Builders of wafer inspection tools need a blade-type end effector: the hand of an atmospheric robot. It takes one 300 mm wafer at a time from a carrier, sets it on a chuck or aligner, and brings it back. A mark on either face scraps the wafer, so only its edge may be touched. About 200 hands a year are wanted. This is a premium product: wafer safety comes before price, but it shouldn't need costly tooling.

The hand hangs under the robot's wrist. The wrist face has two rows of M2.5 threads, 5 mm deep and 43.5 mm apart. The front row is at ±32.5 and ±67 mm from the centre line, the rear row at ±37.5 and ±57.5 mm. The ±32.5 pair stays unused, but needs clearance holes. The held wafer's centre lies 229 mm ahead of the front row. The wrist's hub, 80 mm across, is centred 92 mm behind that row.

The wrist has its own pusher, 15 mm wide, on the centre line. It presses the wafer's near edge forward with 8.9 N.

Wafers follow SEMI M1: 300 ±0.2 mm across, 0.775 mm thick, 1.26 N. They stand at 10 mm pitch, on shelves whose tips are 250 mm apart. The room is at 15 to 40 °C; cleaning is with isopropanol and deionised water.

| Need | Target or limit |
|---|---|
| Wafer out of place, any direction | 1.5 mm, still picked up |
| Contact with wafer | within 2 mm of its edge |
| Gap under held wafer, away from supports | at least 0.5 mm |
| Thickness entering between wafers | at most 6.5 mm |
| Clearance to shelves | at least 10 mm a side |
| Chuck to clear | 130 mm across |
| Tip sag, own weight and gripped wafer | at most 1.27 mm |
| Accidental knock anywhere | 50 N, no lasting bend |
| Mass | at most 400 g |
| Wafer temperature | up to 80 °C |
| Static charge | drains from wafer to wrist |
| Worn contact surfaces | changed with the hand on the robot |

**Design reasoning**

**Catching a wafer that isn't quite in its place**

I measure everything from the centre of the wafer pocket, with x pointing away from the robot. The wafer may stand 1.5 mm off in any direction, and must never come down on top of a stop. So the robot should land it 3 mm behind its final place, and the wrist's pusher then slides it home. The supports must therefore take a wafer from 1.5 to 4.5 mm behind that place.

The obvious support is a level ledge. It may reach only 2 mm in from the edge of the held wafer. At the front stops, though, the edge can land 3 × cos 41° + 1.5 = 3.8 mm short, and would drop off the ledge. A deeper ledge would touch the wafer's face. I use slopes instead: they can reach further in, because they fall away from the face and only the bevel touches.

At the front, two flat seats rise outward at 5°. Each is 7 mm long and ends in a flat backstop, square to the seat, which therefore leans 5° over the wafer's edge. At the rear, four ramps rise at 21°. They are parts of a cone about the held wafer's axis. A wafer 4.5 mm back sits about 1.7 mm higher on the inner ramps, and comes down as it slides forward.

Could weight alone do the sliding? With friction near 0.3, or 17°, the rear ramps drive with about 0.63 × tan 4° = 0.04 N, and the front seats resist with 0.63 × tan 22° = 0.25 N. It can't, so the hand depends on the pusher.

The 8.9 N push gives 4.45 / cos 41° = 5.9 N on each backstop. The lean turns 5.9 × sin 5° = 0.5 N of that downward, more than the 0.3 N of weight on that seat. The backstop is 0.85 mm high, so it reaches past the wafer's top. The price is that the robot must step 0.5 mm forward as it sets a wafer down, to free the edge from the lean.

**A long thin fork on six small screws**

The chuck calls for a fork. Its opening has a 75 mm root radius, which leaves 8 mm round a 130 mm chuck with the hand 3 mm past its final place. The tines are 21 mm wide at their ends and the fork is 219 mm wide, 15.5 mm clear of the shelves on each side. With the tines 20 mm closer in, the backstops would have to move 15 mm further out to meet the wafer's edge, and the inner edges would come within 3.5 mm of the chuck. Wide and short is stiffer.

For the blade I weigh carbon-fibre laminate against aluminium. Laminate of equal stiffness would have about half the mass. It also needs bonded inserts for every thread, and sealed edges so that it doesn't shed fibres. Aluminium takes threads and pin holes directly and conducts static away. I choose 7075-T6, 2.8 mm thick, though it misses the mass target, and that stays open.

My estimate for tip sag is 0.55 mm empty and 1.23 mm with a gripped wafer. Sag from the wafer goes with the inverse cube of thickness and sag from own weight with the inverse square, so a 2 mm blade would roughly double the total and fail. The tines can be thinner where the bending moment fades: their underside rises from x = 0, down to 2 mm thickness at the ends. Two windows take weight out of the body.

The root hangs below the wrist, so the load pulls it away from the wrist's face and only the screws hold it. A 3 mm backing plate underneath stiffens it and spreads the force of the screw heads. Even if the two only bend side by side, (2.8³ + 3³) / 2.8³ makes the root 2.2 times as stiff as the blade alone. A one-piece blade with a thick root would have to come from plate of about 8 mm, with two thirds of it cut away over the fork, and that invites warping. The backing plate is 6061-T6, as it needs stiffness more than strength. It ends at x = −175, behind the furthest wafer edge at about −154, so it never enters between wafers.

**Six pads, placed by pins**

All contact surfaces are on six PEEK pads that can be changed. PEEK is kind to the wafer's edge, and stands 80 °C and the cleaning fluids. The four rear pads are natural PEEK. The two tip pads are an antistatic grade and sit on bare metal, so charge runs through the blade to bare rings round the wrist holes.

The inner pads leave a 20 mm gap for the 15 mm pusher. Each outer pad also carries a conical post, 8.8 mm above the blade, which guides down a wafer that stands too far out and stops one from sliding off backward. Each tip pad has a lip over the tine's metal end, so PEEK meets a wafer first.

Every pad sits on two pins of 1.98 mm, one in a round hole and one in a slot, so heights and positions are machined and nothing is adjusted. The pins have heads underneath and are bonded in. One length of M2 screw serves all the pads: the rear pads have wells that sink its head to the tip pads' level. An inner pad on the wrong side finds its screw over a plain hole. An outer pad on the wrong side shifts 0.5 mm on its uneven pins, and its screw misses the thread.

**Making and assembling 200 a year**

Blade and backing plate are milled from 4 mm plate. The blade's windows have inside corners of 5 mm radius, open to a stout cutter, and all its counterbores face down, so one set-up reaches them. It is hard anodised, with threads, pin holes, tip-pad seats and wrist rings masked. The plate is left bare. The pads are milled from PEEK plate, as a mould wouldn't pay at 200 of each. The pins are turned. Screws and cover dots are bought.

The pins are bonded in first. Then come the pads from above and their eight screws, the backing plate with its two screws, and two dots over the unused holes. Last, six M2.5 × 10 screws go up through plate and blade, and reach 4.2 mm into the wrist's 5 mm threads. The root's scallop, 43 mm in radius, clears the wrist's 80 mm hub by 3 mm.

**Where it stands against the brief**

- Wafer 1.5 mm out of place: met. It lands at least 0.5 mm short of the backstops, and at most 3.9 mm down a 7 mm seat, wafer tolerance included.
- Contact within 2 mm: met. A wafer 4.5 mm back tilts by under 0.5°, and the flattest slope falls away at 5°, so only the bevel touches, about 0.4 mm in.
- Gap under the wafer: met, 0.93 mm at the edge, less about 0.1 mm each for the wafer's own sag, the blade's bend and its flatness, leaves 0.6 against 0.5.
- Thickness between wafers: met. It is 4.8 mm on the way in, and 5.6 mm at the rear ramps under a wafer 4.5 mm back, against 6.5.
- Shelves and chuck: met, with 15.5 mm a side against 10, and 8 mm round the chuck.
- Tip sag: 1.23 mm estimated against 1.27, too close to call, so to be tested. If it fails, the blade must be thicker, and heavier still. The wrist must be levelled with a wafer aboard.
- Knock of 50 N: to be tested. At a tine's end it bends the 37 × 2.8 mm section near the fork's root with 50 × 145 / 48.6 = 150 MPa. Twist may bring that to 200, against a yield near 500. The front mounting screws share 50 × 397 / 43.5 = 456 N; all on one, that is 135 MPa, without the preload, which is still to be worked out. A guide post sees 55 MPa, under PEEK's yield of nearly 100.
- Mass: missed, 504 g against 400. This stays open: the buyer must say whether the wrist can bear 104 g more. If not, the blade must go to laminate.
- Wafers at 80 °C: met, well below PEEK's glass transition near 143 °C.
- Static: to be tested. Only the tip pads drain it; the rear pads insulate.
- Changing worn pads on the robot: met. Their screws face up, and a rod through a hole in the blade, clear of the backing plate, pushes each rear pad off its pins. A tip pad is pushed up by its lip, which stands out past the tine.
- Price: not costed.

One more weakness is vibration. I expect a first mode near 20 Hz with a wafer aboard, so the robot will need gentle stops; the acceleration it may use has yet to be worked out.

design.py (build123d, millimetres) builds the pieces and their assembly, and ends with product, the parts list, where each made piece names the folder of its shop programs. Its other words: joins: how the copies of a body hold; order: each copy with the way it comes from, and how far; stands: false if it is held, hung or bolted down; mounted: what a wall, door or bench holds; hosted: borne by the machine named in part_of; part_of: the larger machine; carries: the load of its use; yearly: how many are made in a year; spec: the ratings, loads, sizes and flows of such a product; tolerances: datums, sizes and fits that matter, by piece.

FILE: design.py
"""Edge-contact end effector blade for 300 mm wafers: a fork, its backing plate and six PEEK pads."""
from math import cos, radians, sin, sqrt, tan

from build123d import *


# The blade's origin is on the pocket's axis, in its top face; the tines point to +x, and the left side is +y.
WAFER_D = 300  # SEMI M1: 300 +-0.2, 0.775 thick
WAFER_NEWTONS = 1.26
GRIP_NEWTONS = 8.9  # from a pusher that belongs to the robot's wrist
POCKET_R = WAFER_D / 2 + 0.75  # wafer pocket 300

# The edges of blade and backing plate are broken 0.2, and drawn sharp
BLADE_T = 2.8
TINE_T, TAPER_X = 2, 0  # from TAPER_X on, the underside of the tines rises to their ends
HALF_WIDTH, TINE_W, TINE_END, TINE_R = 109.5, 21, 123.5, 1  # passes FOUP shelves whose tips are 250 apart
FORK_R, FORK_FLARE, KNEE_R = 75, 7, 50
ROOT_HALF, SHOULDER_X, WAIST_X, SLANT = 95, -256, -160.5, 30
HORN_R, SHOULDER_R, WAIST_R = 3, 4, 15
WRIST_X, WRIST_R = -320, 43  # scallop round the hub of the robot's wrist
NOTCH_X, NOTCH_Y, NOTCH_R = -263, 64.5, 6
WINDOW_AT, WINDOW_END_R, WINDOW_REACH, WINDOW_ANGLE, WINDOW_R = (-236, 50), 8.5, 104.5, 11, 5

# Backing plate
PLATE_T, PLATE_END = 3, -175
DOT_D, DOT_T = 8, 0.1

# Holes of the left side; the right side mirrors them
MOUNT_HOLES = [(-271.5, 37.5), (-271.5, 57.5), (-228, 67)]  # the wrist's M2.5 pattern
SPARE_HOLES = [(-228, 32.5)]
PLATE_SCREWS = [(-244, 85)]
BRACKET_HOLES = [(-252, 79.5), (-252, 91.5)]
RIM_HOLES = [(-150, 38.5), (-114.5, 103)]

# Screws to ISO 7046; a countersink to ISO 15065 takes the head flush
M2 = {"d": 2, "pitch": 0.4, "clear": 2.2, "head": 3.8, "sink": 4.4}
M2_5 = {"d": 2.5, "pitch": 0.45, "clear": 2.9, "head": 4.7, "sink": 5.5}
MOUNT_SCREW_L = 10
PLATE_SCREW_L, PAD_SCREW_L = 5, 4  # they end inside the blade; the pad screws take 0.04 Nm, which the PEEK bears for good
WELL_D, WELL_SINK = 4.2, 4  # the well that sinks a rear pad's screw
PUSH_HOLE_D = 2  # plain, under each rear pad, to push it off its pins

# Locating pins, bonded in from below with low-outgassing epoxy
PIN_D, PIN_PLAY, PIN_GRIP, PIN_PROUD, PIN_LEAD = 2, 0.02, 1.3, 1, 0.2
PIN_HEAD_D, PIN_HEAD_H, PIN_DIMPLE_D, PIN_BORE_D = 3, 0.6, 0.8, 3.2
PIN_HOLE_DEPTH, PIN_SLOT_L = 1.3, 2.4  # a pad takes its first pin in a round hole, its second in a slot

# The robot is taught to land the wafer 3 behind the backstops, on seats and ramps that take it from 0 to 6 behind.
# The wrist's pusher then slides it home, 0.9 over the blade at front and rear. The rear ramps are cones about its axis there.
STOP_BEARING = 41  # of a backstop's middle, from the centre line
GRIP_X = (POCKET_R - WAFER_D / 2) / cos(radians(STOP_BEARING))
LAND = 0.2  # at the foot of each ramp, in place of a feather edge
RAMP_FOOT_R, RAMP_ANGLE = 147.8, 21

# Each left pad: its origin on the blade, then its sizes and holes from that origin
INNER_AT = (-156.5, 22.5)
INNER_W, INNER_H, INNER_BACK = 25, 4, -7.5
INNER_SCREW, INNER_PUSH, INNER_PINS = (0, 7.5), (0, -7.5), [(5, 0), (-5, 0)]

OUTER_AT = (-136, 85)
OUTER_W, OUTER_H, OUTER_BACK, NOSE_R = 15, 3.5, -8.5, 1
OUTER_SCREW, OUTER_PUSH = (-5, 0), (5, 0)
OUTER_PINS = [(0, -4.5), (0, 5)]  # uneven, so that a pad on the wrong side doesn't take its screw
LEDGE_W, LEDGE_H, LEDGE_FRONT, LEDGE_R = 6, 1.8, 14.5, 2

# The guide post is a cone on a boss, in one piece with its pad
POST_AT = (10, (OUTER_W + LEDGE_W) / 2)
POST_D, POST_TIP_D, POST_H, POST_TIP_R = 4.4, 1.6, 5.3, 0.5

TIP_AT = (TINE_END, HALF_WIDTH - TINE_W / 2)
TIP_H, TIP_BACK, TIP_FRONT, LIP_T = 2, -20, 2, 1.5
TIP_SCREWS, TIP_PINS = [(-12, 7.5), (-3, -2)], [(-5.5, 7.5), (-3, 3)]
BEVEL_W, NOSE_BEVEL_ANGLE, BACK_BEVEL_ANGLE = 2.5, 20, 30

# Seat and backstop are flat and square to each other, so the rim touches each at its middle and is wedged down.
SEAT_L, SEAT_W, FACET_ANGLE = 7, 15, 4  # beside the seat, two facets fall away to the pad's edges
SEAT_LAND = 0.35  # in place of a feather edge
SEAT_ANGLE = 5  # the seat rises, and the backstop leans over the rim, by this angle
STOP_H, LEAD_ANGLE = 0.85, 30  # the backstop reaches past the wafer's top; over it a steep lead-in opens
SEAT_H = SEAT_LAND + SEAT_L * tan(radians(SEAT_ANGLE))
STOP = Pos(-TIP_AT[0], -TIP_AT[1]) * Rot(Z=STOP_BEARING) * Pos(POCKET_R, 0)  # on the left pad: +x away from the wafer
SEAT = Plane(STOP * Pos(Z=SEAT_H) * Rot(Y=-SEAT_ANGLE))  # its origin is the middle of the backstop's foot

ON_FACE = (Align.CENTER, Align.CENTER, Align.MIN)


def rise(run, angle):
    return run * tan(radians(angle))


def both(points):
    """Points of the left side, then their mirror images."""
    return [(x, side * y) for side in (1, -1) for x, y in points]


def on_blade(origin, points):
    return [(origin[0] + x, origin[1] + y) for x, y in points]


PAD_SCREWS = on_blade(INNER_AT, [INNER_SCREW]) + on_blade(OUTER_AT, [OUTER_SCREW]) + on_blade(TIP_AT, TIP_SCREWS)
PUSH_HOLES = on_blade(INNER_AT, [INNER_PUSH]) + on_blade(OUTER_AT, [OUTER_PUSH])
PINS = on_blade(INNER_AT, INNER_PINS) + on_blade(OUTER_AT, OUTER_PINS) + on_blade(TIP_AT, TIP_PINS)


def corners(sketch, *points):
    return [sketch.vertices().sort_by_distance((*point, 0))[0] for point in points]


def root_shape(front):
    """The slanted, scalloped root that blade and backing plate share, as far as x = front."""
    with BuildSketch() as root:
        Polygon((SHOULDER_X - rise(ROOT_HALF, SLANT), 0), (SHOULDER_X, -ROOT_HALF), (front, -ROOT_HALF),
                (front, ROOT_HALF), (SHOULDER_X, ROOT_HALF), align=None)
        with Locations((WRIST_X, 0)):
            Circle(WRIST_R, mode=Mode.SUBTRACT)
        fillet(root.vertices().group_by(Axis.X)[0], HORN_R)
        fillet(corners(root, *both([(SHOULDER_X, ROOT_HALF)])), SHOULDER_R)
    return root.sketch


def window_shape():
    """Both windows: sectors with a round end toward the wrist."""
    side = sqrt(WINDOW_REACH**2 - WINDOW_END_R**2)
    start = Vector(0, WINDOW_END_R).rotate(Axis.Z, WINDOW_ANGLE)
    with BuildSketch() as window:
        with BuildLine():
            inner = Line((0, -WINDOW_END_R), (side, -WINDOW_END_R))
            outer = PolarLine(start, side, WINDOW_ANGLE)
            RadiusArc(inner @ 1, outer @ 1, -WINDOW_REACH)
            ThreePointArc(outer @ 0, (-WINDOW_END_R, 0), inner @ 0)
        make_face()
        fillet(window.vertices().sort_by(Axis.X)[-2:], WINDOW_R)
    left = Pos(WINDOW_AT) * window.sketch
    return [left, left.mirror(Plane.XZ)]


def blade_shape():
    flare_x = WAIST_X + (HALF_WIDTH - ROOT_HALF) / tan(radians(SLANT))
    tine_y = HALF_WIDTH - TINE_W
    x, y = -FORK_R * sin(radians(FORK_FLARE)), FORK_R * cos(radians(FORK_FLARE))
    knee_x = x + (tine_y - y) / tan(radians(FORK_FLARE))
    with BuildSketch() as blade:
        with BuildLine():
            Polyline((WAIST_X, 0), (WAIST_X, ROOT_HALF), (flare_x, HALF_WIDTH), (TINE_END, HALF_WIDTH),
                     (TINE_END, tine_y), (knee_x, tine_y), (x, y), (0, 0), close=True)
        make_face()
        mirror(about=Plane.XZ)
        add(root_shape(WAIST_X))
        Circle(FORK_R, mode=Mode.SUBTRACT)
        with Locations(*both([(NOTCH_X - ROOT_HALF / 2, NOTCH_Y + ROOT_HALF / 2)])):
            RectangleRounded(ROOT_HALF, ROOT_HALF, NOTCH_R, mode=Mode.SUBTRACT)
        add(window_shape(), mode=Mode.SUBTRACT)
        fillet(corners(blade, *both([(WAIST_X, ROOT_HALF), (flare_x, HALF_WIDTH)])), WAIST_R)
        fillet(corners(blade, *both([(knee_x, tine_y)])), KNEE_R)
        fillet(blade.vertices().group_by(Axis.X)[-1], TINE_R)
    return blade.sketch


def plate_shape():
    with BuildSketch() as plate:
        add(root_shape(PLATE_END))
        add(window_shape(), mode=Mode.SUBTRACT)
    return plate.sketch


def make_blade():
    with BuildPart() as blade:
        extrude(blade_shape(), amount=BLADE_T, dir=(0, 0, -1))
        with BuildSketch(Plane.XZ):
            Polygon((TAPER_X, -BLADE_T), (TINE_END, -BLADE_T), (TINE_END, -TINE_T), align=None)
        extrude(amount=HALF_WIDTH, both=True, mode=Mode.SUBTRACT)
        with Locations(*both(MOUNT_HOLES + SPARE_HOLES + BRACKET_HOLES + RIM_HOLES)):
            Hole(M2_5["clear"] / 2)
        with Locations(*both(PLATE_SCREWS)):
            Hole(M2_5["d"] / 2)
        with Locations(*both(PAD_SCREWS)):
            Hole(M2["d"] / 2)
        with Locations(*both(PUSH_HOLES)):
            Hole(PUSH_HOLE_D / 2)
        with Locations(*[Location((x, y, -BLADE_T), (180, 0, 0)) for x, y in both(PINS)]):
            CounterBoreHole(PIN_D / 2, PIN_BORE_D / 2, BLADE_T - PIN_GRIP)
    return blade.part


def make_backing_plate():
    with BuildPart() as plate:
        extrude(plate_shape(), amount=PLATE_T, dir=(0, 0, 1))
        with Locations(*[Location((x, y, 0), (180, 0, 0)) for x, y in both(MOUNT_HOLES + SPARE_HOLES + PLATE_SCREWS)]):
            CounterSinkHole(M2_5["clear"] / 2, M2_5["sink"] / 2, counter_sink_angle=90)
    return plate.part


def wafer_axis(origin):
    """Where the gripped wafer's axis lies, seen from a pad's origin."""
    return Vector(GRIP_X, 0) - Vector(origin)


def ramp_r(height):
    """Radius at which a rear ramp reaches this height."""
    return RAMP_FOOT_R + (height - LAND) / tan(radians(RAMP_ANGLE))


def inner_pad_shape():
    with BuildSketch() as pad:
        with Locations((INNER_BACK, 0)):
            Rectangle(2 * INNER_W, INNER_W, align=(Align.MIN, Align.CENTER))
        with Locations(wafer_axis(INNER_AT)):
            Circle(RAMP_FOOT_R, mode=Mode.SUBTRACT)
    return pad.sketch


def outer_pad_shape():
    with BuildSketch() as pad:
        with Locations((OUTER_BACK, 0)):
            Rectangle(3 * OUTER_W, OUTER_W, align=(Align.MIN, Align.CENTER))
        with Locations((OUTER_BACK, OUTER_W / 2)):
            Rectangle(LEDGE_FRONT - OUTER_BACK, LEDGE_W, align=Align.MIN)
        with Locations(wafer_axis(OUTER_AT)):
            Circle(RAMP_FOOT_R, mode=Mode.SUBTRACT)
        fillet(pad.vertices().sort_by(Axis.X)[-1], NOSE_R)
        fillet(corners(pad, (LEDGE_FRONT, OUTER_W / 2)), LEDGE_R)
    return pad.sketch


def ledge_shape():
    """What is cut away over the outer pad's ledge, round the boss of the post."""
    x, y = POST_AT
    with BuildSketch() as ledge:
        with Locations((0, OUTER_W / 2)):
            Rectangle(4 * OUTER_W, 2 * LEDGE_W, align=(Align.CENTER, Align.MIN))
        SlotCenterPoint((x, 0), (x, y), POST_D, mode=Mode.SUBTRACT)
        fillet(corners(ledge, (x - POST_D / 2, OUTER_W / 2), (x + POST_D / 2, OUTER_W / 2)), LEDGE_R)
    return ledge.sketch


def tip_pad_shape():
    with BuildSketch() as pad:
        with Locations((TIP_BACK, 0)):
            RectangleRounded(TIP_FRONT - TIP_BACK, TINE_W, TINE_R, align=(Align.MIN, Align.CENTER))
        with Locations(STOP * Pos(-SEAT_L, 0)):
            Rectangle(TINE_W, 2 * TINE_W, align=(Align.MAX, Align.CENTER), mode=Mode.SUBTRACT)
    return pad.sketch


def pin_holes(pins):
    """A round hole, and a slot that points at it."""
    first, second = (Vector(pin) for pin in pins)
    with BuildSketch() as holes:
        with Locations(first):
            Circle(PIN_D / 2)
        SlotCenterPoint(second, second + (second - first).normalized() * (PIN_SLOT_L - PIN_D) / 2, PIN_D)
    return holes.sketch


def well_depth(height):
    """The well sinks the head to where it lies in a tip pad, so that one length of screw serves every pad."""
    return height - TIP_H + (M2["sink"] - WELL_SINK) / 2


def rear_pad(shape, origin, height, screw, pins):
    with BuildPart() as pad:
        extrude(shape, amount=height, dir=(0, 0, 1))
        with BuildSketch(Plane(wafer_axis(origin), x_dir=(1, 0, 0), z_dir=(0, -1, 0))):
            Polygon((0, LAND), (RAMP_FOOT_R, LAND), (ramp_r(2 * height), 2 * height), (0, 2 * height), align=None)
        revolve(axis=Axis(wafer_axis(origin), (0, 0, 1)), mode=Mode.SUBTRACT)
        with Locations((*screw, height)):
            Hole(WELL_D / 2, well_depth(height))
        with Locations((*screw, height - well_depth(height))):
            CounterSinkHole(M2["clear"] / 2, WELL_SINK / 2, counter_sink_angle=90)
        extrude(pin_holes(pins), amount=PIN_HOLE_DEPTH, mode=Mode.SUBTRACT)
    return pad.part


def make_inner_pad_left():
    return rear_pad(inner_pad_shape(), INNER_AT, INNER_H, INNER_SCREW, INNER_PINS)


def make_outer_pad_left():
    with BuildPart() as pad:
        add(rear_pad(outer_pad_shape(), OUTER_AT, OUTER_H, OUTER_SCREW, OUTER_PINS))
        extrude(Pos(Z=LEDGE_H) * ledge_shape(), amount=OUTER_H, dir=(0, 0, 1), mode=Mode.SUBTRACT)
        with Locations((*POST_AT, OUTER_H)):
            Cone(POST_D / 2, POST_TIP_D / 2, POST_H, align=ON_FACE)
        fillet(pad.edges().sort_by(Axis.Z)[-1], POST_TIP_R)
    return pad.part


def make_tip_pad_left():
    fall = rise(TINE_W - SEAT_W / 2, FACET_ANGLE)
    with BuildPart() as pad:
        extrude(Pos(Z=-TINE_T) * tip_pad_shape(), amount=TINE_T + TIP_H, dir=(0, 0, 1))
        with Locations((TIP_FRONT - LIP_T, 0)):  # the lip stays, and covers the tine's end
            Box(2 * TINE_W, TINE_W, TINE_T, align=(Align.MAX, Align.CENTER, Align.MAX), mode=Mode.SUBTRACT)
        with BuildSketch(Plane(SEAT.origin, x_dir=SEAT.y_dir, z_dir=SEAT.x_dir)):  # seat and facets, as far as the backstop
            Polygon((-TINE_W, -fall), (-SEAT_W / 2, 0), (SEAT_W / 2, 0), (TINE_W, -fall), (TINE_W, TIP_H), (-TINE_W, TIP_H),
                    align=None)
        extrude(amount=-2 * SEAT_L, mode=Mode.SUBTRACT)
        with BuildSketch(Plane(SEAT.origin, x_dir=SEAT.x_dir, z_dir=-SEAT.y_dir)):  # lead-in
            Polygon((0, STOP_H), (rise(TIP_H - STOP_H, LEAD_ANGLE), TIP_H), (0, TIP_H), align=None)
        extrude(amount=TINE_W, both=True, mode=Mode.SUBTRACT)
        with Locations(Location((TIP_FRONT - BEVEL_W, 0, TIP_H), (0, NOSE_BEVEL_ANGLE, 0)),
                       Location((TIP_BACK + BEVEL_W, 0, TIP_H), (0, -BACK_BEVEL_ANGLE, 0))):
            Box(TINE_W, 2 * TINE_W, TIP_H, align=ON_FACE, mode=Mode.SUBTRACT)
        with Locations(*[(x, y, TIP_H) for x, y in TIP_SCREWS]):
            CounterSinkHole(M2["clear"] / 2, M2["sink"] / 2, counter_sink_angle=90)
        extrude(pin_holes(TIP_PINS), amount=PIN_HOLE_DEPTH, mode=Mode.SUBTRACT)
    return pad.part


def make_inner_pad_right():
    return make_inner_pad_left().mirror(Plane.XZ)


def make_outer_pad_right():
    return make_outer_pad_left().mirror(Plane.XZ)


def make_tip_pad_right():
    return make_tip_pad_left().mirror(Plane.XZ)


def make_locating_pin():
    with BuildPart() as pin:
        Cylinder((PIN_D - PIN_PLAY) / 2, PIN_GRIP + PIN_PROUD, align=ON_FACE)
        chamfer(pin.edges().sort_by(Axis.Z)[-1], PIN_LEAD)
        with Locations((0, 0, -PIN_HEAD_H)):
            Cylinder(PIN_HEAD_D / 2, PIN_HEAD_H, align=ON_FACE)
            Cone(PIN_DIMPLE_D / 2, 0, PIN_DIMPLE_D / 2, align=ON_FACE, mode=Mode.SUBTRACT)
    return pin.part


def countersunk_screw(size, length):
    # The head's top lies at z = 0, and the shank points down; the cross recess is two tapered slots
    d, head, sink = size["d"], size["head"], size["sink"]
    with BuildPart() as screw:
        with BuildSketch(Plane.XZ):
            Polygon((0, 0), (0, -length), (0.4 * d, -length), (d / 2, 0.1 * d - length), (d / 2, (d - sink) / 2),
                    (head / 2, (head - sink) / 2), (head / 2, 0), align=None)
        revolve(axis=Axis.Z)
        with BuildSketch(Plane.XZ, Plane.YZ):
            Polygon((-0.55 * d, 0), (-0.15 * d, -0.55 * d), (0.15 * d, -0.55 * d), (0.55 * d, 0), align=None)
        extrude(amount=0.12 * d, both=True, mode=Mode.SUBTRACT)
    return screw.part


def make_mounting_screw():
    return countersunk_screw(M2_5, MOUNT_SCREW_L)


def make_plate_screw():
    return countersunk_screw(M2_5, PLATE_SCREW_L)


def make_pad_screw():
    return countersunk_screw(M2, PAD_SCREW_L)


def make_cover_dot():
    with BuildPart() as dot:
        Cylinder(DOT_D / 2, DOT_T, align=ON_FACE)
    return dot.part


TOP_Z = DOT_T + PLATE_T + BLADE_T


def places(points, z, tilt=0):
    return [Location((x, y, z), (tilt, 0, 0)) for x, y in both(points)]


if __name__ == "__main__":
    inner, outer, tip = (places([origin], TOP_Z) for origin in (INNER_AT, OUTER_AT, TIP_AT))
    pin, dot = make_locating_pin(), make_cover_dot()
    mounting_screw, plate_screw, pad_screw = make_mounting_screw(), make_plate_screw(), make_pad_screw()
    assembly = Compound(children=[
        Location((0, 0, TOP_Z)) * make_blade(),  # Blade-1
        Location((0, 0, DOT_T)) * make_backing_plate(),  # Backing plate-1
        inner[0] * make_inner_pad_left(),  # Inner pad left-1
        inner[1] * make_inner_pad_right(),  # Inner pad right-1
        outer[0] * make_outer_pad_left(),  # Outer pad left-1
        outer[1] * make_outer_pad_right(),  # Outer pad right-1
        tip[0] * make_tip_pad_left(),  # Tip pad left-1
        tip[1] * make_tip_pad_right(),  # Tip pad right-1
        *[place * pin for place in places(PINS, TOP_Z - PIN_GRIP)],  # Locating pin
        *[place * pad_screw for place in places(PAD_SCREWS, TOP_Z + TIP_H)],  # Pad screw, thread lock
        *[place * plate_screw for place in places(PLATE_SCREWS, DOT_T, 180)],  # Plate screw, thread lock
        *[place * mounting_screw for place in places(MOUNT_HOLES, DOT_T, 180)],  # Mounting screw, thread lock
        *[place * dot for place in places(SPARE_HOLES, 0)],  # Cover dot
    ])


def copies(name, points):
    return [f"{name}-{n + 1}" for n in range(2 * len(points))]


def bought_screw(size, length):
    return {"bought": f"ISO 7046 M{size['d']}x{length} A2 countersunk screw, cross recess",
            "material": "stainless steel 304", "finish": "stainless steel",
            "threads": [{"male": True, "d": size["d"], "pitch": size["pitch"],
                         "from": [0, 0, (size["d"] - size["sink"]) / 2], "to": [0, 0, -length]}]}


def pad_tolerances(pins, side, faces):
    """The round pin hole places a pad, and the faces that the wafer meets; the slot only keeps it from turning."""
    hole = [pins[0][0], side * pins[0][1], PIN_HOLE_DEPTH / 2]
    return {"general": "ISO 2768-fH", "datums": [[-1, 0, 0], hole],
            "features": [{"at": hole, "d": PIN_D, "size": "H9"},
                         *[{"at": [x, side * y, z], "place": 0.05, "ra": 0.4} for x, y, z in faces]]}


SEAT_AND_STOP = [SEAT.from_local_coords(point) for point in ((-SEAT_L / 2, 0, 0), (0, 0, STOP_H / 2))]

# Static leaves by the black pads, their bare seats on the blade, and bare rings round its wrist holes
NATURAL_PEEK = {"material": "PEEK", "finish": "#e8dfc0 plastic"}
BLACK_PEEK = {"material": "PEEK ESD", "finish": "#26262b plastic"}
REAR_PADS = ["Inner pad left-1", "Inner pad right-1", "Outer pad left-1", "Outer pad right-1"]
TIP_PADS = ["Tip pad left-1", "Tip pad right-1"]
ABOVE, BELOW = [0, 0, 1], [0, 0, -1]

product = {
    "name": "300 mm wafer end effector blade",
    "yearly": 200,
    "part_of": "wafer handling robot",
    "stands": False,
    "mounted": copies("Mounting screw, thread lock", MOUNT_HOLES),
    "pieces": {
        "Blade": {"folder": "blade", "material": "aluminium 7075-T6", "finish": "#323236 anodised"},
        "Backing plate": {"folder": "backing_plate", "material": "aluminium 6061-T6", "finish": "aluminium"},
        "Inner pad left": {"folder": "inner_pad_left", **NATURAL_PEEK},
        "Inner pad right": {"folder": "inner_pad_right", **NATURAL_PEEK},
        "Outer pad left": {"folder": "outer_pad_left", **NATURAL_PEEK},
        "Outer pad right": {"folder": "outer_pad_right", **NATURAL_PEEK},
        "Tip pad left": {"folder": "tip_pad_left", **BLACK_PEEK},
        "Tip pad right": {"folder": "tip_pad_right", **BLACK_PEEK},
        "Locating pin": {"folder": "locating_pin", "material": "stainless steel 303", "finish": "stainless steel"},
        "Pad screw, thread lock": bought_screw(M2, PAD_SCREW_L),
        "Plate screw, thread lock": bought_screw(M2_5, PLATE_SCREW_L),
        "Mounting screw, thread lock": {**bought_screw(M2_5, MOUNT_SCREW_L), "hosted": True},
        "Cover dot": {"bought": f"self-adhesive polyester dot {DOT_D} mm", "material": "PET", "finish": "#e4e4e4 plastic"},
    },
    "joins": [
        *[[pin, "Blade-1", "glue"] for pin in copies("Locating pin", PINS)],
        *[[dot, "Backing plate-1", "glue"] for dot in copies("Cover dot", SPARE_HOLES)],
    ],
    "order": [
        {"put": ["Blade-1"]},
        {"put": copies("Locating pin", PINS), "from": BELOW, "travel": 10},
        {"put": REAR_PADS + TIP_PADS, "from": ABOVE, "travel": 10},
        {"put": copies("Pad screw, thread lock", PAD_SCREWS), "from": ABOVE, "travel": 15},
        {"put": ["Backing plate-1"], "from": BELOW, "travel": 10},
        {"put": copies("Plate screw, thread lock", PLATE_SCREWS), "from": BELOW, "travel": 10},
        {"put": copies("Cover dot", SPARE_HOLES), "from": BELOW, "travel": 10},
        {"put": copies("Mounting screw, thread lock", MOUNT_HOLES), "from": BELOW, "travel": 15},
    ],
    "tolerances": {  # the blade's top, datum A, is flat within 0.1 over both tines
        "Blade": {"general": "ISO 2768-fH", "datums": [[-100, 0, 0], [0, HALF_WIDTH, -1], [TINE_END, TIP_AT[1], -1]],
                  "features": [*[{"at": [x, y, -PIN_GRIP / 2], "d": PIN_D, "size": "H7", "position": 0.04} for x, y in both(PINS)],
                               *[{"at": [x, y, -PIN_GRIP / 2], "d": M2["d"], "position": 0.05} for x, y in both(PAD_SCREWS)]]},
        **{f"{name} pad {hand}": pad_tolerances(pins, side, faces) for hand, side in (("left", 1), ("right", -1))
           for name, pins, faces in (("Inner", INNER_PINS, []), ("Outer", OUTER_PINS, []), ("Tip", TIP_PINS, SEAT_AND_STOP))},
    },
    "carries": [{"on": REAR_PADS + TIP_PADS, "newtons": WAFER_NEWTONS}],
    "spec": {
        "wafer": WAFER_D,
        "range_c": [15, 40],
        "size": [417, 2 * HALF_WIDTH, 15],
        "grams": 504,
        # The pocket is four ramps, two seats and two backstops that touch only the rim, with no flat ledge
        "mates": [["Tip pad left-1", "wafer pocket 300", [GRIP_X, 0, TOP_Z + SEAT_H], ABOVE],
                  ["Blade-1", "robot wrist", [*MOUNT_HOLES[0], TOP_Z], ABOVE]],
        "loads": [{"on": pad, "newtons": GRIP_NEWTONS / 2 / cos(radians(STOP_BEARING)),
                   "way": [1, side * tan(radians(STOP_BEARING)), 0]} for pad, side in zip(TIP_PADS, (1, -1))],
    },
}
